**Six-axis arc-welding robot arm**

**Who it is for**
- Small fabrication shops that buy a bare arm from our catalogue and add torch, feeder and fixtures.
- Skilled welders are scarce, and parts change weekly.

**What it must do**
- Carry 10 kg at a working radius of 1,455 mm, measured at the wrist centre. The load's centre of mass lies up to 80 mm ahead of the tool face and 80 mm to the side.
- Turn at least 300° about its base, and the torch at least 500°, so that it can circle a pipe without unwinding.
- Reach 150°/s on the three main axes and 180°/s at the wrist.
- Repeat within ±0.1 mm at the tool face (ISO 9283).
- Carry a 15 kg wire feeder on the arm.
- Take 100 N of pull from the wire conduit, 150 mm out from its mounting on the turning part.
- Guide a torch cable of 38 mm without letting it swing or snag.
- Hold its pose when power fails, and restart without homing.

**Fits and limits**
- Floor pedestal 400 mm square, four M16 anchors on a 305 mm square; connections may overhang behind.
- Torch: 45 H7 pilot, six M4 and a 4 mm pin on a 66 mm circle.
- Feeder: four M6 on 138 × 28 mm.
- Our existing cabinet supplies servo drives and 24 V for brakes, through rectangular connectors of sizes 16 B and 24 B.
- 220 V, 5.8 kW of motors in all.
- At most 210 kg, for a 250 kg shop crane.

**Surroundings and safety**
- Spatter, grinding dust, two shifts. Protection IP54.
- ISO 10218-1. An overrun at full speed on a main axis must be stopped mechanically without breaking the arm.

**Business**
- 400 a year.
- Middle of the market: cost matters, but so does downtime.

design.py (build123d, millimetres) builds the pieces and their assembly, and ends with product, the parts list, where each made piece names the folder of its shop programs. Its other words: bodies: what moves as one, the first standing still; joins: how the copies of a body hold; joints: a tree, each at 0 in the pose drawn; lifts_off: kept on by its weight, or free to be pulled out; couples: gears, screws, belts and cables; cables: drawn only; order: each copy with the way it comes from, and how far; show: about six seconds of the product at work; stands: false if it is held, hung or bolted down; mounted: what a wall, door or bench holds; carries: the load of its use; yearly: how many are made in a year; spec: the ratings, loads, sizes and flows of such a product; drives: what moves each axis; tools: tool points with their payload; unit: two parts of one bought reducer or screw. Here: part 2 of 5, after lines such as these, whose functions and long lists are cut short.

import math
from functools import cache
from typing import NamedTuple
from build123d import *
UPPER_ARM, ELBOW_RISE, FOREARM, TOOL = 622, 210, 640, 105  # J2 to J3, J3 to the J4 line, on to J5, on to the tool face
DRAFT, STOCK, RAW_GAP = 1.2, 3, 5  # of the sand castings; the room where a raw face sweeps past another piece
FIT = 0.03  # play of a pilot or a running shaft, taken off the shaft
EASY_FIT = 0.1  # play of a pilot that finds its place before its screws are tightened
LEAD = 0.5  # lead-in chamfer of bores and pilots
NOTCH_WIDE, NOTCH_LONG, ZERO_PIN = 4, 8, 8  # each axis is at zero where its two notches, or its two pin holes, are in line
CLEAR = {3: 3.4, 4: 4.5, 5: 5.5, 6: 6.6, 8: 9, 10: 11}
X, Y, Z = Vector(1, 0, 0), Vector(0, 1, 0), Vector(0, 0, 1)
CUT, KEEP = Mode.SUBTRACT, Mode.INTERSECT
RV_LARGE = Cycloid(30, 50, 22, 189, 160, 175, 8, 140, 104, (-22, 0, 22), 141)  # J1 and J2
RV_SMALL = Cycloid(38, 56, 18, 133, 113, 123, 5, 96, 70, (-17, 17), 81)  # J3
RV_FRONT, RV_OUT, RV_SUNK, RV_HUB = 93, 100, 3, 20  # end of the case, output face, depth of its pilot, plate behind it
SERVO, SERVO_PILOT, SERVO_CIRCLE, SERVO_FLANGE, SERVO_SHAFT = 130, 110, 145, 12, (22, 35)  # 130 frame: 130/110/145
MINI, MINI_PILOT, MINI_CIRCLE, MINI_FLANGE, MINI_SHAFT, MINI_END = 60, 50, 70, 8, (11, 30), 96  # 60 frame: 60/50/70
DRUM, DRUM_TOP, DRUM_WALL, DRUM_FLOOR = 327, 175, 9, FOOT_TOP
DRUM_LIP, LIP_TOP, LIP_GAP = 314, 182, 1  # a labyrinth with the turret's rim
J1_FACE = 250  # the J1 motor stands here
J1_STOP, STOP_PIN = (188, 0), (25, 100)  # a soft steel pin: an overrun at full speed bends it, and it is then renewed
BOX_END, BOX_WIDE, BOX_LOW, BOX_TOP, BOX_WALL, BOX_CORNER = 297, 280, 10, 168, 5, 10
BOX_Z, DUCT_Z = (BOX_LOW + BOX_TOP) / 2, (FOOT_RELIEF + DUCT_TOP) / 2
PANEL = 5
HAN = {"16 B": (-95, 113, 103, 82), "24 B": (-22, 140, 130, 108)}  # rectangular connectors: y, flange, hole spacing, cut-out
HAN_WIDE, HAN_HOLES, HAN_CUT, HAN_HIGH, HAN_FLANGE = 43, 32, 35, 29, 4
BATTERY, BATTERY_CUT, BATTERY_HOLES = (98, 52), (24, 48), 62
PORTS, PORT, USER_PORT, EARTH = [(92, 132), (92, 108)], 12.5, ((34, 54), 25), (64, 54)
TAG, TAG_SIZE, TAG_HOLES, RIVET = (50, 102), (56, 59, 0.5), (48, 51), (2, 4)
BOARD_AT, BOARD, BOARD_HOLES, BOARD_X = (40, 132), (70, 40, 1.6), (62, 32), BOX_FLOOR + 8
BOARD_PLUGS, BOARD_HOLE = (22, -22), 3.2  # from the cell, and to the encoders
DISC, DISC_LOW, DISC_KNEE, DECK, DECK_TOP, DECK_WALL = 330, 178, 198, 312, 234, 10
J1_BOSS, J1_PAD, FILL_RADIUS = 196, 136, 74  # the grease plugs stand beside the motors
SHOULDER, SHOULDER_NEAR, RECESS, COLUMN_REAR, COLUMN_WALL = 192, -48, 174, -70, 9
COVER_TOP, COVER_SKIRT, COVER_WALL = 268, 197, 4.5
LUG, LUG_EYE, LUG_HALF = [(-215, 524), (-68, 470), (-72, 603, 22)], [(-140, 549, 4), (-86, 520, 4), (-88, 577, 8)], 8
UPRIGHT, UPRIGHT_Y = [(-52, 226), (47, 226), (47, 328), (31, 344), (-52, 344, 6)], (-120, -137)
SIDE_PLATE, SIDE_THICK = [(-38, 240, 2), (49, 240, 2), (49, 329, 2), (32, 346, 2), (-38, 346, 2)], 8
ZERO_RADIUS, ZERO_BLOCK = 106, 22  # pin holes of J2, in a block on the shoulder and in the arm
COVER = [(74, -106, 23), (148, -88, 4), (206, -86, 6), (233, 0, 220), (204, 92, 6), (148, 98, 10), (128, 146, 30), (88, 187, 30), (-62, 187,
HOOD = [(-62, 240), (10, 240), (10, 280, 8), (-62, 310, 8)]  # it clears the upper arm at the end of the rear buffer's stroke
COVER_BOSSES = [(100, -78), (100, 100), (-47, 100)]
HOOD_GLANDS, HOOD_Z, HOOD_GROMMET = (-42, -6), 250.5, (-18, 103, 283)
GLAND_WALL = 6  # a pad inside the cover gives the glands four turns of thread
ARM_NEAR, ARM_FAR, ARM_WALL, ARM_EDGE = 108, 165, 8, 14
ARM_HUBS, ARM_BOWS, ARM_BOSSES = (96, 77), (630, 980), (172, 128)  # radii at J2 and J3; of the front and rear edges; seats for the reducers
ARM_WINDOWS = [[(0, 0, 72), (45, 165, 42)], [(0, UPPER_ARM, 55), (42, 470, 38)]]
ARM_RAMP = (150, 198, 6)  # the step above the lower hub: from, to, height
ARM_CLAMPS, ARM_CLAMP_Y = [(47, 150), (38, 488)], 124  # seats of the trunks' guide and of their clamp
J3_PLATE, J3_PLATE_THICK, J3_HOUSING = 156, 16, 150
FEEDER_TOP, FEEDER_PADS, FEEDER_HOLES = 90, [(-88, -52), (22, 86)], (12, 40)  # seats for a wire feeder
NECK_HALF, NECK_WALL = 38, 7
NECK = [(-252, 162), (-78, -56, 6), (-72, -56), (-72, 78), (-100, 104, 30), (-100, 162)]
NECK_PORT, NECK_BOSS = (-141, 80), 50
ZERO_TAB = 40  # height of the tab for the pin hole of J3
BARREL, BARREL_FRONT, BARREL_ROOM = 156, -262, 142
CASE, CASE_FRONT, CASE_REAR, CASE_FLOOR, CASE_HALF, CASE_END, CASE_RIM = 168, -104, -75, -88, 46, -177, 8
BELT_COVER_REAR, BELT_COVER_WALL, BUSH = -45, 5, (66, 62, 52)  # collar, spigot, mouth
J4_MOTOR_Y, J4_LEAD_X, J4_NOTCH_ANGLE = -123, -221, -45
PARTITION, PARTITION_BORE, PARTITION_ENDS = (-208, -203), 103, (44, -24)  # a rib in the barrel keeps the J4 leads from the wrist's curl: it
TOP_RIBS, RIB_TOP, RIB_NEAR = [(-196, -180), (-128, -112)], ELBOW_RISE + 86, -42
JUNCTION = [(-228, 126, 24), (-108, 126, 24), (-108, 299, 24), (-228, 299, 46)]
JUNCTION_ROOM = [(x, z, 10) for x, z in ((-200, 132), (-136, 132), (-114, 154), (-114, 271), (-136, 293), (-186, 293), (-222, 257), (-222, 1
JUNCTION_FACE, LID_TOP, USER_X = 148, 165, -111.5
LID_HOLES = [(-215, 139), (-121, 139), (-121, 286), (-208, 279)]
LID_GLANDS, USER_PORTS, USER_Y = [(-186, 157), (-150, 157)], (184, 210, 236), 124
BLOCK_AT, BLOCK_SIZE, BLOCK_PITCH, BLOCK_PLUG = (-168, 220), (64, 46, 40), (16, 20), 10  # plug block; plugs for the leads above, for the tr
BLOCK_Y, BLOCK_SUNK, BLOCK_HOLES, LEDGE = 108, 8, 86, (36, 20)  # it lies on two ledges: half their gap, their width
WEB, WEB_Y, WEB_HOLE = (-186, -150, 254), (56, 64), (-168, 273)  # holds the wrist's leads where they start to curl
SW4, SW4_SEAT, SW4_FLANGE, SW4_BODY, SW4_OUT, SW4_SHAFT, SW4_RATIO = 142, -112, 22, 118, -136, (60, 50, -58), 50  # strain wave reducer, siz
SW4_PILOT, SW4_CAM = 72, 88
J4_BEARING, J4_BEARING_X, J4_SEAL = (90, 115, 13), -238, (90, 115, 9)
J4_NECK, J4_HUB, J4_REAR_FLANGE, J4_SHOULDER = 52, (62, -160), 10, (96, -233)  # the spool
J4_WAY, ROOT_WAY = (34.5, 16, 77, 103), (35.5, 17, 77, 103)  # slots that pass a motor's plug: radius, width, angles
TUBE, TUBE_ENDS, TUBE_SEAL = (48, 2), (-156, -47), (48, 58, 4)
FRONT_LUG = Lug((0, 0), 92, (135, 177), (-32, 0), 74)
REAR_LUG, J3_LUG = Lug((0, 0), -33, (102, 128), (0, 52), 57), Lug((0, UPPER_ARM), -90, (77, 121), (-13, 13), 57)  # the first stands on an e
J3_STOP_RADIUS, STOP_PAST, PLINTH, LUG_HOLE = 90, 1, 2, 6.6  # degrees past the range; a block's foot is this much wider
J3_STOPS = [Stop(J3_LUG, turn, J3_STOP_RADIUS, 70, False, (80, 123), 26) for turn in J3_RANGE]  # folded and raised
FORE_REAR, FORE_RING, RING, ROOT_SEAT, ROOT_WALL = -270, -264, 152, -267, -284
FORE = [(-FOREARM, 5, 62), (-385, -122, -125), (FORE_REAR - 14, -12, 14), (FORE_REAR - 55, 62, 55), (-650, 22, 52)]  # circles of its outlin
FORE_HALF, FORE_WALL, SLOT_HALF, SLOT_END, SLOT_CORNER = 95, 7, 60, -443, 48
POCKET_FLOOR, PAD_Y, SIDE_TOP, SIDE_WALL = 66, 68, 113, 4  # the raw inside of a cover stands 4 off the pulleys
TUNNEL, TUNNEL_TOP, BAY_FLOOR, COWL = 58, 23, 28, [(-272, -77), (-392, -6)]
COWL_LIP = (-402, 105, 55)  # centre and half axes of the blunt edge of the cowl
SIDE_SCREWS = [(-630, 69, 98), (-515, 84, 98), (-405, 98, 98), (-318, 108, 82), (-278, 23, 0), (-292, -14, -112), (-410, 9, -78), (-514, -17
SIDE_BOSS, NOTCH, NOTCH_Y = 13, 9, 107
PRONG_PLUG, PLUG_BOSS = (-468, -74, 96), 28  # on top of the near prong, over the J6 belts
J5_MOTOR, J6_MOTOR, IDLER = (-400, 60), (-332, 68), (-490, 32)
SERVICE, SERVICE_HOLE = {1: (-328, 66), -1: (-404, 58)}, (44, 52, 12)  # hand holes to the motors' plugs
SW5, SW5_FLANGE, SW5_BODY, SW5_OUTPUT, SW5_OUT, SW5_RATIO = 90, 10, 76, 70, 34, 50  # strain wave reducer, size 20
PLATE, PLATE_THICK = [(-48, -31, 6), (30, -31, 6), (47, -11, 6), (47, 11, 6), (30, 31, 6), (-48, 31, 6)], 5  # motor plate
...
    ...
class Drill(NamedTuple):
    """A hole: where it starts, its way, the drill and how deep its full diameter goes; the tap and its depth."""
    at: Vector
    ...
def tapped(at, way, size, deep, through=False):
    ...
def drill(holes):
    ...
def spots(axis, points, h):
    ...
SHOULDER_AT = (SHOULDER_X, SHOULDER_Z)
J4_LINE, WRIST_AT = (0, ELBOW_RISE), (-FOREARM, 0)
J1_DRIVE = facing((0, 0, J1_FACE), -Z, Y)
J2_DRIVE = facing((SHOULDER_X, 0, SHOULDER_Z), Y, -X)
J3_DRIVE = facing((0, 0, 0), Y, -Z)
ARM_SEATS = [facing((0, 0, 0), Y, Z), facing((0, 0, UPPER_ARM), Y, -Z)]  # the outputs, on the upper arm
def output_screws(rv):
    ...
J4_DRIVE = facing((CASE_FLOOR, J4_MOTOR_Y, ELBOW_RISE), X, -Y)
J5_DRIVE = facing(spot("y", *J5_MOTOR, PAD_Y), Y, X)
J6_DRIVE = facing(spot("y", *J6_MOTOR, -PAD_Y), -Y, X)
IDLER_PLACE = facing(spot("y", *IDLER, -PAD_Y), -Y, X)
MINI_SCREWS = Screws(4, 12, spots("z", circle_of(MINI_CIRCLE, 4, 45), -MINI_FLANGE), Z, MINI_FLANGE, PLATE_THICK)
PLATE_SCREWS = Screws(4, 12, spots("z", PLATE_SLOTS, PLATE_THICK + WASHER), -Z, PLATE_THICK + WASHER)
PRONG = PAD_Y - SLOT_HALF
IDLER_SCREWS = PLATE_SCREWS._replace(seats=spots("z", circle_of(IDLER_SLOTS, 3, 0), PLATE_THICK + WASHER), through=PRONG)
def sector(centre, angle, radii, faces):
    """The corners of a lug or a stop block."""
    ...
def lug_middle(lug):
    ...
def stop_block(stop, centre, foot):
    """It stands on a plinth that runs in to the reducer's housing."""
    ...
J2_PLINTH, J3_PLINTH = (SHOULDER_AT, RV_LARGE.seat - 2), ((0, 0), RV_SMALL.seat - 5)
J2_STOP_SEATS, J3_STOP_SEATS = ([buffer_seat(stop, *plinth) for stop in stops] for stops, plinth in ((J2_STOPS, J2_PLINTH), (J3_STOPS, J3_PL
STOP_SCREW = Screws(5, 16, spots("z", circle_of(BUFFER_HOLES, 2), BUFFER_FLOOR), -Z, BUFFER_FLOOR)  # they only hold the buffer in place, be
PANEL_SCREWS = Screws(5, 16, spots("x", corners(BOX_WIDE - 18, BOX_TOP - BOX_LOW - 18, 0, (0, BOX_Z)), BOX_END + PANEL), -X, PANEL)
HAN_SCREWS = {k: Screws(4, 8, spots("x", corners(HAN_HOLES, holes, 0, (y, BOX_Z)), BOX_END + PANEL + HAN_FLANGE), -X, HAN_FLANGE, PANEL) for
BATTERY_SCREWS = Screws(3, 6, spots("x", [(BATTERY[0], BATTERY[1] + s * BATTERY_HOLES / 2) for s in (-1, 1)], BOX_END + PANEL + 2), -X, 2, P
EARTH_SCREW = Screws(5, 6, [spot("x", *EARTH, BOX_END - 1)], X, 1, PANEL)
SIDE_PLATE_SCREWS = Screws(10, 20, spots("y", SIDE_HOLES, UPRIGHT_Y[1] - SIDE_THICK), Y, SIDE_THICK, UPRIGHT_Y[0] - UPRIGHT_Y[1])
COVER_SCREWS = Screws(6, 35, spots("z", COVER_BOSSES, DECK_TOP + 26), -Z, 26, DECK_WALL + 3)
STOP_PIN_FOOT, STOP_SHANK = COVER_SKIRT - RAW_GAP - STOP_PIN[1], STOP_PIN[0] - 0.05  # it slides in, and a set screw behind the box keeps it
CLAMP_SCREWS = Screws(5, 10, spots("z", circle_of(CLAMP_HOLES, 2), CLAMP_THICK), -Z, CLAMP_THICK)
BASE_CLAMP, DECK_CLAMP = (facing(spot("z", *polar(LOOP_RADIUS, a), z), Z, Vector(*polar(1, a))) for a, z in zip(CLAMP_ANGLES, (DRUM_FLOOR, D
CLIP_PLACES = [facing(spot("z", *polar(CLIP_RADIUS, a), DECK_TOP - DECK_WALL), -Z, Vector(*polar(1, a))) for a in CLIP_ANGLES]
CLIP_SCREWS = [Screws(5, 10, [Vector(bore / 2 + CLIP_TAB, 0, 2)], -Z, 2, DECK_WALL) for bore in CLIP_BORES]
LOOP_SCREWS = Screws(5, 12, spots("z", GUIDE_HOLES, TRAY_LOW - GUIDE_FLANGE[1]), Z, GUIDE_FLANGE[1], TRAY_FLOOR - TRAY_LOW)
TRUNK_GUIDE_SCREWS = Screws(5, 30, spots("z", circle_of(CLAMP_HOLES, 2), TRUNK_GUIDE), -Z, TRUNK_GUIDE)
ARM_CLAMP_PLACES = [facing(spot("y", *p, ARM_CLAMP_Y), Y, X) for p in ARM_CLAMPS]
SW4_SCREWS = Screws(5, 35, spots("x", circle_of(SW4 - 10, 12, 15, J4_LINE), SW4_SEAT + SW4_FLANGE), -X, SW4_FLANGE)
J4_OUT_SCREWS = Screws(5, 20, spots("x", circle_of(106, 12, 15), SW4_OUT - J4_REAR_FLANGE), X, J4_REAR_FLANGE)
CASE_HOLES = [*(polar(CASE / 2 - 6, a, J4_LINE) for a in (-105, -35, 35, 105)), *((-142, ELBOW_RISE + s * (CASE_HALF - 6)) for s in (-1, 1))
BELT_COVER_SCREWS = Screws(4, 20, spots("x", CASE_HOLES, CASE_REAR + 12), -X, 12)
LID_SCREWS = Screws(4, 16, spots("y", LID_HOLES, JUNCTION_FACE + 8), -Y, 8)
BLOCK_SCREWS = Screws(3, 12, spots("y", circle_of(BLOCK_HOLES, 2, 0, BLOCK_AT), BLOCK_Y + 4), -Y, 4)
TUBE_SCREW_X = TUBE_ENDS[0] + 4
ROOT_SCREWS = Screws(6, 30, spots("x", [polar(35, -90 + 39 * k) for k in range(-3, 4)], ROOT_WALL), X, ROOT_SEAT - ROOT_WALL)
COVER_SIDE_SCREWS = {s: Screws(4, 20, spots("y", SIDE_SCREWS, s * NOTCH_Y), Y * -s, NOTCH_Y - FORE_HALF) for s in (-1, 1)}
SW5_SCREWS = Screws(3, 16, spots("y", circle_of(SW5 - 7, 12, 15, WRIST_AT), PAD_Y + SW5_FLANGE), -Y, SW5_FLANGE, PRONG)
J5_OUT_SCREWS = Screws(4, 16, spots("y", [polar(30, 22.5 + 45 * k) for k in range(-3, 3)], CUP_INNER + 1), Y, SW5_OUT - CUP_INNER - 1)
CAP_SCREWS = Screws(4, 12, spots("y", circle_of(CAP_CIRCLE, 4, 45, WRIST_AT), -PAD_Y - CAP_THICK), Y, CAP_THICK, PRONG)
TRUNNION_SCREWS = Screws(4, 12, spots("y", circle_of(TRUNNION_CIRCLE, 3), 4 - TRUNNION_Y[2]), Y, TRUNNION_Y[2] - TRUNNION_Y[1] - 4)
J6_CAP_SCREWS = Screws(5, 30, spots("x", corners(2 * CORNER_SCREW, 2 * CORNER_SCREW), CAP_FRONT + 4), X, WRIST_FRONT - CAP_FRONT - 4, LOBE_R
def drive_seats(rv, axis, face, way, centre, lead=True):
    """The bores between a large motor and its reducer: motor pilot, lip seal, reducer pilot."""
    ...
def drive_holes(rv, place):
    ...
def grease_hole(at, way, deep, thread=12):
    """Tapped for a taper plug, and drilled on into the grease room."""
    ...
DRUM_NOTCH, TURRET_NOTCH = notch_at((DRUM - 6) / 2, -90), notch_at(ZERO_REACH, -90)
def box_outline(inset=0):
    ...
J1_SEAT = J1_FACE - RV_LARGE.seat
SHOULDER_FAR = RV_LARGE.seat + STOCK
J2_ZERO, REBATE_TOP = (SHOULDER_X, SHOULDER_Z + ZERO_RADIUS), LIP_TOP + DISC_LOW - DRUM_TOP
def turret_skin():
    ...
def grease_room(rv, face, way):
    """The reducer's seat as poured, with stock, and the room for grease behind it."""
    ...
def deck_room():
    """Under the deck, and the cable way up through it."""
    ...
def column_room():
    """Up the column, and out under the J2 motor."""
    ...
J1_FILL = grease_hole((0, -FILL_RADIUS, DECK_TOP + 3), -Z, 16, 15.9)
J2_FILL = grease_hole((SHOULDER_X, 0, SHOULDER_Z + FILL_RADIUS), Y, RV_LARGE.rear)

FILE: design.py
def turret_holes():
    return {"J1": drive_holes(RV_LARGE, J1_DRIVE), "J2": drive_holes(RV_LARGE, J2_DRIVE), "grease": [J1_FILL, J2_FILL],
            "fittings": SIDE_PLATE_SCREWS.tapped() + COVER_SCREWS.tapped() + CLAMP_SCREWS._replace(length=DECK_WALL + 4).moved(DECK_CLAMP).tapped()
            + [h for screws, place in zip([STOP_SCREW] * 2 + CLIP_SCREWS, J2_STOP_SEATS + CLIP_PLACES) for h in screws.moved(place).tapped()],
            "zero": [Drill(spot("y", *J2_ZERO, RV_LARGE.seat), -Y, ZERO_PIN, RV_LARGE.seat + LUG_HALF + 2, reamed=True)]}


def make_turret():
    with BuildPart() as part:
        add(turret_skin())
        add(deck_room(), mode=CUT)
        add(column_room(), mode=CUT)
        split(bisect_by=Plane.XY.offset(DISC_LOW))
        rod(DRUM_LIP + 2 * LIP_GAP, "z", DISC_LOW, REBATE_TOP, mode=CUT)
        zero_notch(TURRET_NOTCH, "z", DISC_LOW, DISC_LOW + NOTCH_LONG)
        prism(outline(corners(J1_PAD + 1, J1_PAD + 1)), "z", J1_FACE, J1_FACE + STOCK + 1, mode=CUT)
        rod(J1_BOSS + 4, "z", J1_SEAT - STOCK - 1, J1_SEAT, mode=CUT)
        drive_seats(RV_LARGE, "z", J1_FACE, -1, (0, 0), lead=False)
        rod(RECESS - 4, "y", -STOCK - 1, 0, SHOULDER_AT, CUT)
        rod(SHOULDER + 2, "y", RV_LARGE.seat, SHOULDER_FAR + 1, SHOULDER_AT, CUT)
        drive_seats(RV_LARGE, "y", 0, 1, SHOULDER_AT)
        prism(outline(span(-56, 52, DECK_TOP + 3, 350)), "y", UPRIGHT_Y[1], UPRIGHT_Y[1] - STOCK - 1, mode=CUT)
        drill(sum(turret_holes().values(), []))
    return part.part


HOOD_FACE, COVER_RIM = COVER[8][1] - 2, DECK_TOP + 1


def cover_body(inset, low):
    with BuildPart() as body:
        prism(outline(COVER, inset), "z", low, COVER_TOP - inset, DRAFT, edge=3 if inset == 0 else 0)
        with BuildPart(mode=Mode.PRIVATE) as hood:
            prism(outline(span(HOOD[0][0] + 3, HOOD[1][0], COVER[9][1] + 3, COVER[8][1] - 3, 9), inset), "z", COVER_TOP - 10, HOOD[3][1] + 4, DRAFT)
            prism(outline([(HOOD[0][0] - 5, 240), (HOOD[1][0] + 5, 240), (HOOD[1][0] + 5, HOOD[2][1] - inset), (HOOD[0][0] - 5, HOOD[3][1] - inset)]), "y", 0, 200, mode=KEEP)
        add(hood.part)
    return body.part


@cache
def turret_cover_skin():
    with BuildPart() as skin:
        add(cover_body(0, COVER_SKIRT))
        prism(outline([(-80, -120), (COVER[1][0] + 4, -120), (COVER[5][0] + 12, 110), (COVER[5][0] + 12, 220), (-80, 220)]), "z", COVER_SKIRT - 2, COVER_RIM, 2, mode=CUT)
        for p in COVER_BOSSES:
            boss(19, "z", COVER_RIM + 1, DECK_TOP, p)
    return skin.part


@cache
def turret_cover_room():
    with BuildPart() as room:
        add(cover_body(COVER_WALL, COVER_SKIRT - 1))
        for p in COVER_BOSSES[:2]:
            boss(22, "z", COVER_TOP, DECK_TOP - 2, p, mode=CUT)
        boss(28, "z", HOOD[3][1], DECK_TOP - 2, COVER_BOSSES[2], mode=CUT)
        boss(LARGE_GROMMET[1] + 8, "z", HOOD[3][1], HOOD_GROMMET[2] - LARGE_GROMMET[2], HOOD_GROMMET[:2], mode=CUT)
        prism(outline(span(HOOD[0][0], HOOD[1][0] + 4, HOOD_FACE - GLAND_WALL, HOOD_FACE + 4)), "z", HOOD_Z - GLAND[0] / 2 - 6, HOOD[3][1], mode=CUT)
    return room.part


def turret_cover_holes():
    return {"screws": COVER_SCREWS.from_below() + COVER_SCREWS._replace(seats=COVER_SCREWS.seats[:2]).sunk(COVER_TOP - DECK_TOP - COVER_SCREWS.grip) + COVER_SCREWS._replace(seats=COVER_SCREWS.seats[2:]).sunk(54),
            "cables": [h for x in HOOD_GLANDS for h in (Drill(Vector(x, HOOD_FACE + 2, HOOD_Z), -Y, GLAND[1] + 5, 2, flat=True), tapped((x, HOOD_FACE, HOOD_Z), -Y, GLAND[0], GLAND_WALL, True))]
            + [Drill(Vector(HOOD_GROMMET) + Z * 32, -Z, LARGE_GROMMET[1] + 1, 32, flat=True), Drill(Vector(HOOD_GROMMET), -Z, LARGE_GROMMET[0], 9, flat=True)]}


def make_turret_cover():
    with BuildPart() as part:
        add(turret_cover_skin())
        add(turret_cover_room(), mode=CUT)
        drill(sum(turret_cover_holes().values(), []))
    return part.part


def arm_outline(inset=0):
    """Two hubs, a hollow arc in front and a full one behind."""
    hubs, turns = [Vector(0, 0), Vector(0, UPPER_ARM)], []
    for bow, sign in zip(ARM_BOWS, (1, -1)):
        a, b = (bow + sign * r for r in ARM_HUBS)
        up = (a * a - b * b + UPPER_ARM ** 2) / (2 * UPPER_ARM)
        centre = Vector(-math.sqrt(a * a - up * up), up)
        turns.append([centre + way.normalized() * (bow + sign * inset) for way in (hubs[0] - centre, Vector(1, 0), hubs[1] - centre)])
    front, rear = turns
    low, high = Vector(0, inset - ARM_HUBS[0]), Vector(0, UPPER_ARM + ARM_HUBS[1] - inset)
    return chained([(front[0], low, rear[0]), tuple(rear), (rear[2], high, front[2]), tuple(front[::-1])])


ARM_MID, ARM_HUB_AT = (ARM_NEAR + ARM_FAR) / 2, [(0, 0), (0, UPPER_ARM)]
HUB_FACE, HUB_BACK = RV_OUT - RV_SUNK, RV_OUT + RV_HUB
ARM_GATE = 1.5 - ARM_HUBS[0]  # the flat where the gate is milled off
ARM_ZERO, LUG_HOLES = (0, ZERO_RADIUS), [(FRONT_LUG, lug_middle(FRONT_LUG), LUG_HOLE), (J3_LUG, (0, UPPER_ARM - J3_STOP_RADIUS), ZERO_PIN)]
LUG_PAD, LUG_BACK = 64, HUB_BACK + 1  # the wall is thicker from each lug to its hub: width, inner face
EAR_ROOT, EAR_BACK = (75, 100), 134  # a buttress inside the hub ties the ear to the reducer's seat: its radii, its inner face


@cache
def upper_arm_skin():
    with BuildPart() as skin:
        add(parted(arm_outline(), "y", ARM_NEAR, ARM_FAR, ARM_MID, ARM_EDGE, 2))
        start, end, high = ARM_RAMP
        with BuildPart(mode=Mode.PRIVATE) as ramp:
            prism(arm_outline(ARM_EDGE + 2), "y", ARM_NEAR + 1, ARM_NEAR - high, 30)
            prism(outline([(ARM_NEAR + 2, -100), (ARM_NEAR + 2, end + (end - start) / 3), (ARM_NEAR - 2 * high, 2 * start - end), (ARM_NEAR - 2 * high, -100)]), "x", -150, 200, mode=KEEP)
        add(ramp.part)
        blend(skin, 3)
        for d, centre in zip(ARM_BOSSES, ARM_HUB_AT):
            boss(d, "y", ARM_NEAR + 6, HUB_FACE - STOCK, centre)
            blend(skin, 3)
        ear = sector(*REAR_LUG[:2], (ARM_HUBS[0] - ARM_EDGE, REAR_LUG.radii[1]), REAR_LUG.faces)
        add(parted(outline(ear, -PLINTH), "y", ARM_NEAR - 2, ARM_MID + 10, ARM_MID, draft=2))
        for lug in (FRONT_LUG, REAR_LUG, J3_LUG):
            prism(outline(sector(*lug[:4])), "y", ARM_NEAR + 1, lug.tip, DRAFT, edge=1.5)
    return skin.part


@cache
def upper_arm_room():
    with BuildPart() as room:
        add(parted(arm_outline(ARM_WALL), "y", ARM_NEAR + ARM_WALL, ARM_FAR - ARM_WALL, ARM_MID, ARM_EDGE - ARM_WALL + 1, 2))
        for window in ARM_WINDOWS:
            prism(wrapped(window), "y", ARM_FAR + 1, ARM_MID + 8, 2)
        for rv, centre in zip((RV_LARGE, RV_SMALL), ARM_HUB_AT):
            boss(rv.output, "y", ARM_NEAR, HUB_BACK + STOCK, centre, mode=CUT)
        for lug, centre, _ in LUG_HOLES:
            prism(slot(lug.centre, centre, LUG_PAD), "y", ARM_NEAR, LUG_BACK, 3, mode=CUT)
        prism(outline(sector(*REAR_LUG[:2], EAR_ROOT, REAR_LUG.faces), -2 * PLINTH), "y", ARM_NEAR, EAR_BACK, 3, mode=CUT)
        for centre in ARM_CLAMPS:
            prism(outline(corners(CLAMP[0] + 4, CLAMP[1] + 4, 5, centre)), "y", ARM_NEAR, ARM_CLAMP_Y, 3, mode=CUT)
    return room.part


def upper_arm_holes():
    return {"hubs": [h for rv, place in zip((RV_LARGE, RV_SMALL), ARM_SEATS) for h in output_screws(rv).moved(place).clear()],
            "drains": [grease_hole(spot("y", *p, HUB_BACK), -Y, RV_HUB + 1) for p in ARM_HUB_AT],
            "lugs": [Drill(spot("y", *p, lug.tip), Y, d, ARM_CLAMP_Y + 2 - lug.tip, reamed=d == ZERO_PIN) for lug, p, d in LUG_HOLES],
            "zero": [Drill(spot("y", *ARM_ZERO, ARM_NEAR - ARM_RAMP[2]), Y, ZERO_PIN, 3 * ZERO_PIN, reamed=True)],
            "clamps": [h for place in ARM_CLAMP_PLACES for h in CLAMP_SCREWS.moved(place).tapped()]}


def make_upper_arm():
    with BuildPart() as part:
        add(upper_arm_skin())
        add(upper_arm_room(), mode=CUT)
        split(bisect_by=Plane.XY.offset(ARM_GATE))
        for rv, d, centre in zip((RV_LARGE, RV_SMALL), ARM_BOSSES, ARM_HUB_AT):
            rod(d + 2, "y", HUB_FACE - STOCK - 1, HUB_FACE, centre, CUT)
            seat(rv.output, "y", HUB_FACE, RV_OUT, centre)
            rod(rv.output_circle + 20, "y", HUB_BACK, HUB_BACK + STOCK + 1, centre, CUT)
        drill(sum(upper_arm_holes().values(), []))
    return part.part


def case_outline(inset=0):
    """The belt case across the J4 line: a round, and an arm out to the motor."""
    end, blend, r = CASE_END + 28, 24, CASE / 2
    neck = -math.sqrt((r + blend) ** 2 - (CASE_HALF + blend) ** 2)
    side = [(neck, CASE_HALF + blend, -blend), (end, CASE_HALF - 28, 28)]
    ways = [(0, 0, r), *side, *((u, -v, s) for u, v, s in side[::-1])]
    return wrapped([(u - 0.01 * (s < 0), v + ELBOW_RISE, s) for u, v, s in ways], inset)


J3_TOP = RV_SMALL.seat + STOCK
J4_SEAL_X = BARREL_FRONT + 1
J3_ZERO, BARREL_NOTCH, RING_NOTCH = (0, -J3_STOP_RADIUS), notch_at(BARREL / 2, J4_NOTCH_ANGLE, J4_LINE), notch_at(RING / 2, J4_NOTCH_ANGLE)


@cache
def elbow_skin():
    with BuildPart() as skin:
        spun([(0, BARREL_FRONT - STOCK), (BARREL, BARREL_FRONT - STOCK), (BARREL, CASE_FRONT + 1), (0, CASE_FRONT + 1)], "x", J4_LINE)
        prism(case_outline(), "x", CASE_FRONT, CASE_REAR + STOCK)
        add(parted(outline(NECK), "y", -NECK_HALF, NECK_HALF, draft=2) + drawn(outline(JUNCTION), "y", 0, JUNCTION_FACE + STOCK, DRAFT))
        blend(skin, 5)
        boss(NECK_BOSS, "y", -NECK_HALF + 2, -NECK_HALF - 8, NECK_PORT, 3)
        blend(skin, 4)
        add(parted(outline(corners(J3_PLATE, J3_PLATE, 18)), "y", -STOCK, J3_PLATE_THICK))
        boss(J3_HOUSING, "y", 1, J3_TOP, (0, 0))
        blend(skin, 3)
        prism(outline(span(FEEDER_PADS[0][0] - 2, FEEDER_PADS[1][1] + 2, 58, FEEDER_TOP - 6, 4)), "y", 0, RV_SMALL.seat - 2, DRAFT)
        for x0, x1 in FEEDER_PADS:
            prism(outline(span(x0, x1, 70, FEEDER_TOP + 1, 3)), "y", 0, RV_SMALL.seat - 4, DRAFT)
        for stop in J3_STOPS:
            stop_block(stop, *J3_PLINTH)
        prism(slot((0, -J3_HOUSING / 2), J3_ZERO, ZERO_BLOCK), "y", 0, ZERO_TAB, DRAFT)
        for centre in circle_of(SERVO_CIRCLE, 4, -135)[:2]:
            boss(20, "y", 1, 30, centre, 3)
        prism(outline(span(NECK[1][0], -40, NECK[1][1] + 4, 66)), "y", 0, NECK_HALF - 2, DRAFT)
        prism(outline(span(TOP_RIBS[0][0] + 4, TOP_RIBS[1][1] - 4, ELBOW_RISE + 40, RIB_TOP - 6, 3)), "y", 0, RIB_NEAR + 2, DRAFT)
        for x0, x1 in TOP_RIBS:
            prism(outline(span(x0, x1, ELBOW_RISE + 40, RIB_TOP, 3)), "y", 0, RIB_NEAR, DRAFT)
        spun(grease_room(RV_SMALL, 0, 1), "y", mode=CUT)
    return skin.part

@cache
def elbow_room():
    """The barrel with its seats in the rough, the neck and the junction box."""
    bearing, body, flange = J4_BEARING[1] - 2 * STOCK - 6, SW4_BODY - 2 * STOCK, SW4 - 2 * STOCK
    with BuildPart() as box:
        prism(outline(JUNCTION_ROOM), "y", 24, JUNCTION_FACE + 30, DRAFT)
        rod(BARREL + 2, "x", SW4_OUT - 2, CASE_FRONT, J4_LINE, CUT)
        prism(outline(span(*WEB, JUNCTION[2][1] + 4, 4)), "y", *WEB_Y, mode=CUT)
        for side in (-1, 1):
            prism(outline(corners(30, LEDGE[1], 4, (BLOCK_AT[0] + side * (LEDGE[0] + 15), BLOCK_AT[1]))), "y", BLOCK_Y, 23, mode=CUT)
    with BuildPart() as room:
        spun([(0, BARREL_FRONT - 30), (bearing, BARREL_FRONT - 30), (bearing, J4_BEARING_X + 4), (BARREL_ROOM, J4_BEARING_X + 4, 4), (BARREL_ROOM, SW4_OUT + 2, 4), (body, SW4_OUT + 2),
              (body, SW4_SEAT + STOCK), (flange, SW4_SEAT + STOCK), (flange, CASE_REAR + 30), (0, CASE_REAR + 30)], "x", J4_LINE)
        add(box.part)
        far, low = PARTITION_ENDS
        prism(Pos(0, ELBOW_RISE) * (outline([(-BARREL, low), (0, low), (far, 0), (far, BARREL), (-BARREL, BARREL)]) - disc(PARTITION_BORE)), "x", *PARTITION, mode=CUT)
        prism(outline([(-226, 142, 3), (-143, 38, 8), (-92, 38, 8), (-92, 80, 8), (-108, 100, 8), (-108, 122, 6), (-142, 122, 6), (-142, 170), (-226, 170)]), "y", -NECK_HALF + NECK_WALL, NECK_HALF - NECK_WALL)
    return room.part


J4_PORT = Vector(J4_LEAD_X, 2 - BARREL / 2, ELBOW_RISE)
J3_FILL = grease_hole(spot("y", *polar(J3_HOUSING / 2, -30), 27), spot("y", *polar(1, 150), 0), 32)


def elbow_holes():
    return {"J3": drive_holes(RV_SMALL, J3_DRIVE) + [h for place in J3_STOP_SEATS for h in STOP_SCREW.moved(place).tapped()] + [Drill(spot("y", *J3_ZERO, ZERO_TAB), -Y, ZERO_PIN, ZERO_TAB + 2, reamed=True)],
            "case": SW4_SCREWS.tapped() + BELT_COVER_SCREWS.tapped() + PLATE_SCREWS.moved(J4_DRIVE).tapped(),
            "lid": LID_SCREWS.tapped(), "box": BLOCK_SCREWS.tapped() + [Drill(spot("y", *WEB_HOLE, WEB_Y[1]), -Y, GROMMET[0], WEB_Y[1] - WEB_Y[0] + 1)],
            "ports": [J3_FILL, Drill(spot("y", *NECK_PORT, -NECK_HALF - 8), Y, GROMMET[0], 17),
                      Drill(J4_PORT - Y * 2, Y, GROMMET[1] + 1, 2, flat=True), Drill(J4_PORT, Y, GROMMET[0], 9),
                      *(Drill(Vector(USER_X + 2, USER_Y, z), -X, 21, 2, flat=True) for z in USER_PORTS), *(tapped((USER_X, USER_Y, z), -X, 16, 7, True) for z in USER_PORTS),
                      *(tapped((end - 10, y, FEEDER_TOP + 1), -Z, 6, 12) for _, end in FEEDER_PADS for y in FEEDER_HOLES)]}


def motor_bed():
    return outline(span(CASE_END + 5, -60, ELBOW_RISE - J4_PLATE[2][1] - 1, ELBOW_RISE + J4_PLATE[2][1] + 1, J4_PLATE[2][2] + 1))


def make_elbow_housing():
    with BuildPart() as part:
        add(elbow_skin())
        add(elbow_room(), mode=CUT)
        split(bisect_by=Plane.YZ.offset(BARREL_FRONT))
        split(bisect_by=Plane.XZ.offset(-JUNCTION_FACE))
        prism(outline(span(NECK[2][0] + 1, J3_PLATE, -J3_PLATE, J3_PLATE)), "y", -STOCK - 1, 0, mode=CUT)
        rod(J3_HOUSING + 2, "y", RV_SMALL.seat, J3_TOP + 1, mode=CUT)
        drive_seats(RV_SMALL, "y", 0, 1, (0, 0))
        prism(case_outline(-1), "x", CASE_REAR, CASE_REAR + STOCK + 1, mode=CUT)
        prism(case_outline(CASE_RIM + 2), "x", CASE_REAR, CASE_FLOOR, mode=CUT)
        prism(motor_bed(), "x", CASE_REAR, CASE_FLOOR, mode=CUT)
        prism(outline(corners(*MOTOR_WINDOW, (J4_MOTOR_Y, ELBOW_RISE))), "x", CASE_FLOOR, CASE_FRONT - 1, mode=CUT)
        rod(SW4 + 1, "x", CASE_FLOOR, SW4_SEAT, J4_LINE, CUT)
        seat(SW4_BODY, "x", SW4_SEAT, SW4_OUT + 1, J4_LINE)
        seat(J4_SEAT, "x", BARREL_FRONT, J4_BEARING_X, J4_LINE)
        zero_notch(BARREL_NOTCH, "x", BARREL_FRONT, BARREL_FRONT + NOTCH_LONG)
        drill(sum(elbow_holes().values(), []))
    return part.part


def belt_cover_body(wall):
    """A low rim, and a broad chamfer up to the flat back."""
    with BuildPart() as body:
        for x, inset in ((CASE_REAR - STOCK, 0), (CASE_REAR + 10 - wall / 3, 0.6), (BELT_COVER_REAR - wall, 15 - wall / 2)):
            add(across("x", x) * case_outline(inset + wall))
        loft(ruled=True)
    return body.part


@cache
def belt_cover_room():
    with BuildPart() as room:
        add(belt_cover_body(BELT_COVER_WALL))
        for p in CASE_HOLES:
            boss(15, "x", BELT_COVER_REAR, CASE_REAR - STOCK - 1, p, mode=CUT)
    return room.part


def case_notches():
    """From each screw of the belt cover out through its edge."""
    return [(p, polar(12, math.degrees(math.atan2(p[1] - ELBOW_RISE, p[0] if p[0] > -CASE / 2 else 0)), p)) for p in CASE_HOLES]


def make_belt_cover():
    with BuildPart() as part:
        add(belt_cover_body(0))
        add(belt_cover_room(), mode=CUT)
        split(bisect_by=Plane.YZ.offset(CASE_REAR))
        for a, b in case_notches():
            prism(slot(a, b, NOTCH), "x", BELT_COVER_SCREWS.seats[0].X, BELT_COVER_REAR + 1, mode=CUT)
        seat(BUSH[1], "x", BELT_COVER_REAR, BELT_COVER_REAR - BELT_COVER_WALL - 1, J4_LINE)
        drill(BELT_COVER_SCREWS.from_below())
    return part.part


LID_INSET = JUNCTION_FACE * math.tan(math.radians(DRAFT))


def lid_skin():
    return drawn(outline(JUNCTION, LID_INSET), "y", JUNCTION_FACE - STOCK, LID_TOP, 4, edge=11)


@cache
def lid_room():
    with BuildPart() as room:
        prism(outline(JUNCTION, LID_INSET + 5), "y", JUNCTION_FACE - STOCK, LID_TOP - 6, 4, edge=6)
        for p in LID_HOLES:
            boss(16, "y", LID_TOP, JUNCTION_FACE - STOCK - 1, p, mode=CUT)
    return room.part


def lid_notches():
    return [(p, polar(16, a, p)) for p, a in zip(LID_HOLES, (-135, -45, 45, 135))]


def lid_holes():
    return LID_SCREWS.from_below() + [tapped(spot("y", *p, LID_TOP - 6), Y, GLAND[0], 6, True) for p in LID_GLANDS]


def make_junction_lid():
    with BuildPart() as part:
        add(lid_skin())
        add(lid_room(), mode=CUT)
        split(bisect_by=Plane.XZ.offset(-JUNCTION_FACE), keep=Keep.BOTTOM)
        for a, b in lid_notches():
            prism(slot(a, b, NOTCH), "y", LID_SCREWS.seats[0].Y, LID_TOP + 1, mode=CUT)
        drill(lid_holes())
    return part.part


FORE_INSET = FORE_HALF * math.tan(math.radians(DRAFT))
PRONG_UNDER = FORE[0][1] - FORE[0][2]
PRONG_NOTCH, CUP_NOTCH = [(-FOREARM, SLOT_HALF + y) for y in (-NOTCH_WIDE, NOTCH_LONG - NOTCH_WIDE / 2)], notch_at(CUP / 2 - 0.5, -90)


def fore_pads(side, grow=0):
    """The machined seats on the floor of a side pocket."""
    motor = J5_MOTOR if side > 0 else J6_MOTOR
    pads = [disc(CAP + 2 * grow, WRIST_AT), outline([(motor[0] + u, motor[1] + v, r) for u, v, r in PLATE], -grow)]
    return pads + [disc(IDLER_SEAT + 2 * grow, IDLER)] * (side < 0)


@cache
def forearm_skin():
    with BuildPart() as cowl:
        spun([(0, FORE_REAR - 3), (RING - 1, FORE_REAR - 3), (2 * TUNNEL + 12, COWL[1][0] - 20), (0, COWL[1][0] - 20)], "x")
        add(parted(outline([COWL[0], (FORE_REAR + 5, COWL[0][1]), (FORE_REAR + 5, 12), (COWL[1][0] - 30, 12)]), "y", -RING / 2, RING / 2), mode=KEEP)
    with BuildPart() as skin:
        add(parted(wrapped(FORE), "y", -FORE_HALF - STOCK, FORE_HALF + STOCK))
        add(cowl.part)
        blend(skin, 3)
        rod(RING, "x", FORE_REAR - 4, FORE_RING + STOCK)
        for side in (-1, 1):
            with BuildPart(mode=Mode.PRIVATE) as pocket:
                prism(wrapped(FORE, FORE_WALL), "y", side * (FORE_HALF + STOCK + 1), side * POCKET_FLOOR, DRAFT)
                for p in SIDE_SCREWS:
                    boss(SIDE_BOSS + 1, "y", side * (POCKET_FLOOR - 1), side * (FORE_HALF + STOCK + 2), p[:2], mode=CUT)
                if side < 0:
                    boss(PLUG_BOSS, "y", 1 - POCKET_FLOOR, PRONG_PLUG[1] - PLUG_BOSS / 2, PRONG_PLUG[::2], mode=CUT)
                for pad in fore_pads(side):
                    prism(pad, "y", side * (POCKET_FLOOR - 1), side * (PAD_Y + 2), 3, mode=CUT)
            add(pocket.part, mode=CUT)
    return skin.part


def fork_slot(grow=0):
    return outline([(-FOREARM - 110, -SLOT_HALF), (SLOT_END, -SLOT_HALF, SLOT_CORNER), (SLOT_END, SLOT_HALF, SLOT_CORNER), (-FOREARM - 110, SLOT_HALF)], -grow)


@cache
def forearm_slot():
    """The gap of the fork, and the tunnel that takes the torch cable under the motors."""
    with BuildPart() as room:
        rod(2 * TUNNEL, "x", ROOT_WALL, SLOT_END - SLOT_CORNER - 10)
        split(bisect_by=Plane.XY.offset(TUNNEL_TOP), keep=Keep.BOTTOM)
        prism(fork_slot(), "z", -80, 125)
        prism(Pos(COWL_LIP[0], 0) * Face(Wire(Edge.make_ellipse(*COWL_LIP[1:]))), "z", -80, -24)
    return room.part


@cache
def forearm_bay():
    """The room for the two wrist motors, with its windows to the side pockets."""
    with BuildPart() as room:
        prism(wrapped(FORE, FORE_WALL + 1), "y", -SLOT_HALF, SLOT_HALF)
        prism(outline(span(SLOT_END - 14, ROOT_WALL, BAY_FLOOR, 130)), "y", -SLOT_HALF - 1, SLOT_HALF + 1, mode=KEEP)
        prism(fork_slot(FORE_WALL), "z", 0, 130, mode=CUT)
        for side, motor in ((1, J5_MOTOR), (-1, J6_MOTOR)):
            prism(outline(corners(*MOTOR_WINDOW, motor)), "y", side * (SLOT_HALF - 5), side * (PAD_Y + 2))
            prism(outline(corners(*SERVICE_HOLE, SERVICE[side])), "y", side * (SLOT_HALF - 5), side * (PAD_Y + 2))
    return room.part


def forearm_holes():
    prong = PLATE_SCREWS._replace(through=PRONG)
    return {1: COVER_SIDE_SCREWS[1].tapped() + SW5_SCREWS.tapped() + prong.moved(J5_DRIVE).tapped(),
            -1: COVER_SIDE_SCREWS[-1].tapped() + CAP_SCREWS.tapped() + prong.moved(J6_DRIVE).tapped() + IDLER_SCREWS.moved(IDLER_PLACE).tapped(),
            "root": ROOT_SCREWS.from_below(), "plug": [grease_hole(Vector(PRONG_PLUG) + Z * 3, -Z, PLUG_BOSS / 2 + 4, PLUG_BOSS / 2 + 3.9)]}


def make_forearm():
    with BuildPart() as part:
        add(forearm_skin())
        add(forearm_slot(), mode=CUT)
        add(forearm_bay(), mode=CUT)
        prism(outline(span(-FOREARM - 100, FORE_RING, -100, 150)), "y", -FORE_HALF, FORE_HALF, mode=KEEP)
        for side, bore in ((1, SW5_BODY), (-1, CAP_PILOT)):
            for pad in fore_pads(side, 0.5):
                prism(pad, "y", side * PAD_Y, side * (FORE_HALF + 1), mode=CUT)
            seat(bore, "y", side * PAD_Y, side * (SLOT_HALF - 1), WRIST_AT)
        seat(J4_BEARING[0], "x", FORE_RING, ROOT_SEAT)
        seat(BORE, "x", ROOT_SEAT, ROOT_WALL - 1)
        prism(arc_slot(*ROOT_WAY), "x", ROOT_SEAT, ROOT_WALL - 1, mode=CUT)
        zero_notch(RING_NOTCH, "x", FORE_RING, FORE_RING - NOTCH_LONG)
        zero_notch(PRONG_NOTCH, "z", PRONG_UNDER - 1, PRONG_UNDER + 3)
        drill(sum(forearm_holes().values(), []))
    return part.part


SIDE_RIM = FORE_HALF - STOCK


def side_cover_skin(side):
    return drawn(wrapped(FORE, FORE_INSET), "y", side * SIDE_RIM, side * SIDE_TOP, 3, edge=7)


def side_cover_room(side):
    with BuildPart() as room:
        prism(wrapped(FORE, FORE_INSET + SIDE_WALL + 0.5), "y", side * SIDE_RIM, side * (SIDE_TOP - SIDE_WALL), 3, edge=3)
        for p in SIDE_SCREWS:
            boss(SIDE_BOSS + 3, "y", side * SIDE_TOP, side * (SIDE_RIM - 1), p[:2], mode=CUT)
    return room.part


def side_notches():
    return [((x, z), polar(12, a, (x, z))) for x, z, a in SIDE_SCREWS]


def make_far_cover():
    with BuildPart() as part:
        add(side_cover_skin(1))
        add(side_cover_room(1), mode=CUT)
        split(bisect_by=Plane.XZ.offset(-FORE_HALF), keep=Keep.BOTTOM)
        for a, b in side_notches():
            prism(slot(a, b, NOTCH), "y", NOTCH_Y, SIDE_TOP + 1, mode=CUT)
        drill(COVER_SIDE_SCREWS[1].from_below())
    return part.part


def make_near_cover():
    with BuildPart() as part:
        add(mirror(make_far_cover(), Plane.XZ, mode=Mode.PRIVATE))
    return part.part


def quartered(points):
    """The sketch through these corners of its first quarter, turned four times."""
    return outline([(*polar(math.hypot(u, v), math.degrees(math.atan2(v, u)) + a), r) for a in (0, 90, 180, 270) for u, v, r in points])


def head_outline():
    side, lobe, flat = WRIST / 2, CORNER_SCREW + LOBE, HEAD_FLATS[0]
    return quartered([(side, flat, LOBE), (lobe, flat + LOBE, 12), (lobe, lobe, LOBE), (flat + LOBE, lobe, 12), (flat, side, LOBE)])


@cache
def wrist_skin():
    side = WRIST / 2
    with BuildPart() as skin:
        prism(head_outline(), "x", WRIST_FRONT - STOCK, LOBE_REAR)
        prism(quartered([(side, HEAD_FLATS[1], LOBE), (HEAD_FLATS[1], side, LOBE)]), "x", LOBE_REAR, WRIST_REAR)
        spun([(0, CUP_INNER), (CUP, CUP_INNER, 3), (CUP - 2, side - 0.5, 2), (0, side - 0.5)], "y")
        prism(outline([(WRIST_REAR - 6, -30), (0, -42), (0, 42), (WRIST_REAR - 6, 30)]), "y", CUP_INNER + 0.5, side - 8, DRAFT)
        prism(wrapped([(0, 0, CHEEK_END), (WRIST_REAR + 2, 0, CHEEK_HALF)]), "y", -CHEEK_INNER, -side + 0.5, DRAFT)
        boss(2 * CHEEK_END - 1.6, "y", -side + 2, -side - 2, (0, 0))
        spun([(0, side), (CUP_ROOM + 2, side), (CUP_ROOM, SW5_OUT + RV_SUNK, 3), (0, SW5_OUT + RV_SUNK)], "y", mode=CUT)
    return skin.part


SLEEVE_AT = (TRANSFER_Y, ECCENTRIC)
SLEEVE_SCREWS = [tapped((SLEEVE_SCREW_X, TRANSFER_Y + side * SLEEVE_SCREW_PITCH / 2, -CHEEK_HALF - 1), Z, 5, 10, True) for side in (-1, 1)]
SLEEVE_PIN_HOLE = Drill(Vector(SLEEVE_PIN_X, -WRIST / 2, ECCENTRIC - SLEEVE / 2), Y, SLEEVE_PIN[0], WRIST / 2 - CHEEK_INNER + 2, reamed=True)
J6_FILL = grease_hole((LOBE_REAR - 2, 0, -WRIST / 2), Z, (WRIST - GEAR_ROOM[0]) / 2 + 1)  # the grease passes the open bearings of the transfer shaft, and leaves beside the mitre gears
J6_DRAIN = grease_hole(spot("y", *polar(CHEEK_END, -60), TRANSFER_Y - 6), spot("y", *polar(1, 120), 0), 10.5, 10.4)


def wrist_holes():
    return {"front": J6_CAP_SCREWS.tapped(), "near": TRUNNION_SCREWS.tapped() + J5_OUT_SCREWS.sunk(1.5, 7.5), "far": J5_OUT_SCREWS.from_below(1),
            "datum": [Drill(p, -Y, WRIST_DATUM, SW5_OUT + RV_SUNK - CUP_INNER + 2, reamed=True) for p in spots("y", circle_of(WRIST_DATUM_CIRCLE, 2, 90), SW5_OUT + RV_SUNK)], "jig": [*SLEEVE_SCREWS, SLEEVE_PIN_HOLE, J6_FILL, J6_DRAIN]}


def make_wrist_body():
    with BuildPart() as part:
        add(wrist_skin())
        split(bisect_by=Plane.YZ.offset(WRIST_FRONT))
        split(bisect_by=Plane.XZ.offset(WRIST / 2), keep=Keep.BOTTOM)
        seat(WRIST_RECESS[0], "x", WRIST_FRONT, WRIST_RECESS[1])
        rod(GEAR_ROOM[0], "x", WRIST_FRONT, GEAR_ROOM[1], mode=CUT)
        rod(WRIST_TUBE_SEAT, "x", WRIST_FRONT, WRIST_REAR + 1, mode=CUT)
        rod(SLEEVE, "x", WRIST_FRONT, -2, SLEEVE_AT, CUT)
        seat(TRUNNION_PILOT, "y", -WRIST / 2, TRANSFER_Y)
        seat(SW5_OUTPUT, "y", SW5_OUT + RV_SUNK, SW5_OUT)
        zero_notch(CUP_NOTCH, "y", WRIST / 2, WRIST / 2 - NOTCH_LONG)
        drill(sum(wrist_holes().values(), []))
    return part.part


# ================================================================ sheet and plate
def panel_cutouts():
    """Corner lists of the windows, and (centre, diameter) of the plain holes."""
    windows = [corners(HAN_CUT, cut, 2, (y, BOX_Z)) for y, _, _, cut in HAN.values()] + [corners(*BATTERY_CUT, 2, BATTERY)]
    return windows, [(p, PORT) for p in PORTS] + [USER_PORT] + [((p.Y, p.Z), CLEAR[5]) for p in PANEL_SCREWS.seats]


TAG_RIVETS = spots("x", corners(*TAG_HOLES, 0, TAG), BOX_END + PANEL)


def panel_holes():
    return [h for screws in (*HAN_SCREWS.values(), BATTERY_SCREWS, EARTH_SCREW) for h in screws.tapped()] + [Drill(p, -X, RIVET[0], PANEL + 0.5) for p in TAG_RIVETS]


def make_connector_plate():
    windows, holes = panel_cutouts()
    with BuildPart() as part:
        prism(box_outline(), "x", BOX_END, BOX_END + PANEL)
        for window in windows:
            prism(outline(window), "x", BOX_END, BOX_END + PANEL, mode=CUT)
        for centre, d in holes:
            rod(d, "x", BOX_END, BOX_END + PANEL, centre, CUT)
        drill(panel_holes())
    return part.part


def tag_outline():
    return outline(corners(*TAG_SIZE[:2], 3)) - [disc(RIVET[0] + 0.4, p[:2]) for p in corners(*TAG_HOLES)]


def make_type_plate():
    with BuildPart() as part:
        prism(tag_outline(), "z", 0, TAG_SIZE[2])
    return part.part


def make_side_plate():  # takes the bracket of the wire conduit
    with BuildPart() as part:
        prism(outline(SIDE_PLATE), "y", UPRIGHT_Y[1], UPRIGHT_Y[1] - SIDE_THICK)
        drill(SIDE_PLATE_SCREWS.clear())
    return part.part


def slide_slots(centres):
    return [((u - SLIDE / 2, v), (u + SLIDE / 2, v)) for u, v, *_ in centres]


def sliding_plate(edge):
    """It slides in its slots to tension the belt."""
    with BuildPart() as part:
        prism(outline(edge), "z", 0, PLATE_THICK)
        rod(MINI_PILOT, "z", 0, PLATE_THICK, mode=CUT)
        for a, b in slide_slots(PLATE_SLOTS):
            prism(slot(a, b, CLEAR[4]), "z", 0, PLATE_THICK, mode=CUT)
        drill(MINI_SCREWS.tapped())
    return part.part


def make_motor_plate():
    return sliding_plate(PLATE)


def make_j4_motor_plate():
    return sliding_plate(J4_PLATE)


def hat(high):
    half, t = CLAMP_WIDE / 2, CLAMP_THICK
    right = [(half, high, t), (half, 0, 2 * t), (CLAMP[0] / 2, 0, 0), (CLAMP[0] / 2, t, 0), (half + t, t, t), (half + t, high + t, 2 * t)]
    with BuildPart() as part:
        prism(outline(right + [(-u, v, r) for u, v, r in right[::-1]]), "y", -CLAMP[1] / 2, CLAMP[1] / 2)
        drill(CLAMP_SCREWS.clear())
    return part.part


def make_cable_clamp():
    return hat(CLAMP_HIGH)


def make_base_clamp():
    return hat(BASE_CLAMP_HIGH)


def slit_ways(sketch, ways):
    """A liner's sketch with a hole for each cable (centre, diameter, angle), slit to the edge so that the cable goes in from the side."""
    return sketch - [cut for centre, d, angle in ways for cut in (disc(d, centre), slot(centre, polar(d + 6, angle, centre), SLIT))]


def clamp_liner_outline(high, rows):
    block = outline(span(-CLAMP_WIDE / 2, CLAMP_WIDE / 2, 0, high + CLAMP_SQUEEZE, CLAMP_THICK))
    return slit_ways(block, [((u, v), d, angle) for v, pair in zip(CLAMP_ROWS, rows) for u, d, angle in zip(CLAMP_SIDES, pair, (180, 0))])


LINERS = {"Clamp liner": clamp_liner_outline(CLAMP_HIGH, [TRUNK]), "Base liner": clamp_liner_outline(BASE_CLAMP_HIGH, [TRUNK, LEADS, LEADS]),
          "Shaft liner": slit_ways(arc_slot(J4_WAY[0], J4_WAY[1] + SQUEEZE, *J4_WAY[2:]), [(polar(J4_WAY[0], a), d, a) for a, d in zip(WAY_ANGLES, 2 * MINI_LEADS)])}


def liner(name):
    with BuildPart() as part:
        prism(LINERS[name], "z", 0, LINER)
    return part.part


def make_clamp_liner():  # grips both trunks
    return liner("Clamp liner")


def make_base_liner():  # grips all six cables at the fixed end of the rolling loop
    return liner("Base liner")


def make_shaft_liner():  # grips the wrist's four leads where their curl ends
    return liner("Shaft liner")


def make_trunk_guide():  # the trunks turn freely in its slots, so that J2 twists them all the way from the glands to the clamp by the elbow
    with BuildPart() as part:
        prism(outline(corners(*CLAMP, 3)), "z", 0, TRUNK_GUIDE)
        for u, d in zip(TRUNK_SIDES, TRUNK):
            prism(slot((u, -d), (u, CLAMP_ROWS[0]), d + TRUNK_PLAY), "y", -CLAMP[1], CLAMP[1], mode=CUT)
            blend(part, 1.5, lambda edge: edge.center().Z > 1 and abs(edge.center().Y) > 1)
        drill(TRUNK_GUIDE_SCREWS.clear())
    return part.part


# the carrier of the rolling loop: x runs out from J1 through the start of the bend, which bulges toward -y
TRAY, LOOP_Z = 2 * (LOOP_LANES[1] + GUIDE_WALL), TRAY_FLOOR - LOOP_BEND


def tray_window():
    """The cables come up through it; it is open to the rim, so that they are laid in with their plugs on."""
    window = outline(span(0, TRAY, -LOOP_BEND - 2 * GUIDE_WALL, 1.5)) - disc(2 * LOOP_LANES[0] - 6)
    return window.face().fillet_2d(4.5, window.vertices())


def make_loop_tray():  # carries the upper legs of the six cables, and rolls with their bend half as far as J1 turns
    with BuildPart() as part:
        rod(TRAY, "z", TRAY_LOW, TRAY_RIM)
        rod(2 * LOOP_LANES[1], "z", TRAY_FLOOR, TRAY_RIM, mode=CUT)
        rod(TRAY_SEAT + TRAY_PLAY, "z", TRAY_LOW, TRAY_RIM, mode=CUT)
        prism(tray_window(), "z", TRAY_LOW, TRAY_RIM, mode=CUT)
        drill(LOOP_SCREWS.tapped())
    return part.part

def moulded_guide():
    (long, thick), centre, rim, tip = GUIDE_FLANGE, (0, LOOP_Z), TRAY / 2 + 1, LOOP_LANES[0] / 2
    slope, inner, outer = math.tan(math.radians(GUIDE_DRAFT)), 2 * LOOP_BEND, 2 * (LOOP_BEND + LOOP_CHANNEL)
    ring = lambda small, large, grow: [(small, rim), (large, rim), (large + grow * (rim - tip), tip), (small - grow * (rim - tip), tip)]
    with BuildPart() as channel:
        spun(ring(inner, outer, 2 * slope), "x", centre)
        rod(2 * LOOP_LANES[1], "z", 0, DRUM_TOP, mode=KEEP)
    low, high = TRAY_LOW - thick - slope * (rim - GUIDE_HOLES[0][0]), TRAY_LOW + 1
    flange = [(-GUIDE_SHELL, low), (long, low), (long, high), (0, high), (0, TRAY_FLOOR - 1), (-GUIDE_SHELL, TRAY_FLOOR - 1)]
    with BuildPart() as part:
        spun(ring(inner - 2 * GUIDE_SHELL, outer + 2 * GUIDE_SHELL, -2 * slope), "x", centre)
        ends = [polar(r, a, centre) for r, a in (((inner + outer) / 4, 90), (outer / 2 - 1, GUIDE_ANGLES[0]), (outer, GUIDE_ANGLES[0]), (outer, 180), (outer, GUIDE_ANGLES[1]))]
        prism(outline([centre, *ends]), "x", rim, tip, GUIDE_DRAFT, mode=KEEP)
        prism(outline(flange), "x", rim, tip, GUIDE_DRAFT)
        add(channel.part, mode=CUT)
        prism(disc(TRAY) - disc(2 * LOOP_LANES[0] - 1), "z", 0, DRUM_TOP, mode=KEEP)
    return part.part


def guide_seat():
    return outline(span(TRAY_SEAT / 2, TRAY / 2 + 1, 0.5, GUIDE_FLANGE[0]))


def make_loop_guide():  # a channel round the bend: it keeps the radius, and is too low for one cable to climb over the next
    with BuildPart() as part:
        add(moulded_guide())
        prism(guide_seat(), "z", TRAY_LOW, TRAY_FLOOR, mode=CUT)
        drill(LOOP_SCREWS.from_below())
    return part.part


def make_battery_board():
    with BuildPart() as part:
        prism(outline(corners(*BOARD[:2])), "z", 0, BOARD[2])
        for u, v, _ in corners(*BOARD_HOLES):
            rod(BOARD_HOLE, "z", 0, BOARD[2], (u, v), CUT)
    return part.part


# ================================================================ turned pieces: profiles are (diameter, place along the axis)
def broken(profile, *indices, size=LEAD):
    """The profile with a chamfer at each of these corners."""
    out = []
    for k, (d, h) in enumerate(profile):
        near = [profile[k - 1], profile[(k + 1) % len(profile)]]
        out += [(d + 2 * size * ((e > d) - (e < d)), h + size * ((g > h) - (g < h))) for e, g in near] if k in indices else [(d, h)]
    return out


STOP_PROFILE = broken([(0, 0), (STOP_SHANK, 0), (STOP_SHANK, STOP_PIN[1]), (0, STOP_PIN[1])], 1, 2, size=1)


def make_stop_pin():
    with BuildPart() as part:
        spun(STOP_PROFILE)
    return part.part


J4_FLANGE_X, J4_RIM = SW4_OUT - J4_REAR_FLANGE, SW4_BODY - 2
J4_SHAFT = broken([(TUBE[0], SW4_OUT - 3), (SW4_PILOT, SW4_OUT - 3), (SW4_PILOT, SW4_OUT), (J4_RIM, SW4_OUT), (J4_RIM, J4_FLANGE_X), (J4_HUB[0], J4_FLANGE_X), J4_HUB, (J4_NECK, J4_HUB[1]), (J4_NECK, J4_SHOULDER[1]),
                   J4_SHOULDER, (J4_SHOULDER[0], J4_BEARING_X), (J4_JOURNAL, J4_BEARING_X), (J4_JOURNAL, FORE_RING + 1), (J4_BEARING[0] - EASY_FIT, FORE_RING + 0.5), (J4_BEARING[0] - EASY_FIT, ROOT_SEAT),
                   (BORE, ROOT_SEAT), (BORE, TUBE_ENDS[0]), (TUBE[0], TUBE_ENDS[0])], 0, 2, 3, 14, 15)


def j4_shaft_holes():
    return J4_OUT_SCREWS.from_below() + ROOT_SCREWS.tapped() + [tapped((TUBE_SCREW_X, 0, J4_HUB[0] / 2), -Z, 5, (J4_HUB[0] - TUBE[0]) / 2 + 0.5, True)]


def make_j4_shaft():
    with BuildPart() as part:
        spun(J4_SHAFT, "x")
        prism(arc_slot(*J4_WAY), "x", ROOT_SEAT, J4_SHOULDER[1], mode=CUT)
        drill(j4_shaft_holes())
    return part.part


TUBE_BORE, TUBE_OUTSIDE = TUBE[0] - 2 * TUBE[1], TUBE[0] - FIT  # turned all along, for its seat in the J4 shaft and for its seal
GUIDE_TUBE = broken([(TUBE_BORE, TUBE_ENDS[0]), (TUBE_OUTSIDE, TUBE_ENDS[0]), (TUBE_OUTSIDE, TUBE_ENDS[1]), (TUBE_BORE, TUBE_ENDS[1])], 0, 1, 2, 3)


def make_guide_tube():  # keeps the torch cable off the fast hollow shaft
    with BuildPart() as part:
        spun(GUIDE_TUBE, "x")
    return part.part


BUSH_END = BELT_COVER_REAR - BELT_COVER_WALL - TUBE_SEAL[2]
GUIDE_BUSH = broken([(TUBE_SEAL[1], BUSH_END), (BUSH[1] + 0.05, BUSH_END), (BUSH[1] + 0.05, BELT_COVER_REAR), (BUSH[0], BELT_COVER_REAR), (BUSH[0], BELT_COVER_REAR + 3), (BUSH[2], BELT_COVER_REAR + 3), (BORE, BELT_COVER_REAR),
                     (BORE, TUBE_ENDS[1] + 0.5), (TUBE[0] + 1, TUBE_ENDS[1] + 0.5), (TUBE[0] + 1, BUSH_END + TUBE_SEAL[2]), (TUBE_SEAL[1], BUSH_END + TUBE_SEAL[2])], 0, 1, 4)


def make_guide_bush():  # holds the seal that shuts the belt case round the guide tube
    with BuildPart() as part:
        spun(GUIDE_BUSH, "x")
    return part.part


def pulley_size(teeth):
    return round(teeth * BELT_PITCH / math.pi - 1.14, 1)


def groove_centres(teeth):
    """The centres of a groove's round floor, on the first axis, and of the tip radius that joins it to the rim."""
    rim = pulley_size(teeth) / 2
    floor, tip, apart = rim - GROOVE_DEEP + GROOVE / 2, rim - GROOVE_TIP, GROOVE / 2 + GROOVE_TIP
    along = (floor ** 2 + tip ** 2 - apart ** 2) / (2 * floor)
    return Vector(floor, 0), Vector(along, math.sqrt(tip ** 2 - along ** 2))


def grooves(teeth, start, end):
    (floor, tip), rim = groove_centres(teeth), pulley_size(teeth) / 2
    inward, outward = (floor - tip).normalized(), tip.normalized()
    rising = [tip + way.normalized() * GROOVE_TIP for way in (inward, inward + outward, outward)]
    falling = [Vector(p.X, -p.Y) for p in rising[::-1]]
    arcs = [falling, (falling[2], floor - X * GROOVE / 2, rising[0]), rising, (rising[2], Vector(*polar(rim, 180 / teeth)), falling[0].rotate(Axis.Z, 360 / teeth))]
    toothed = chained([tuple(p.rotate(Axis.Z, 360 * (k + 0.5) / teeth) for p in arc) for k in range(teeth) for arc in arcs])
    prism(disc(2 * rim + 2) - toothed, "z", start, end, mode=CUT)


HOLLOW_HUB = SW4_SHAFT[0] + 12
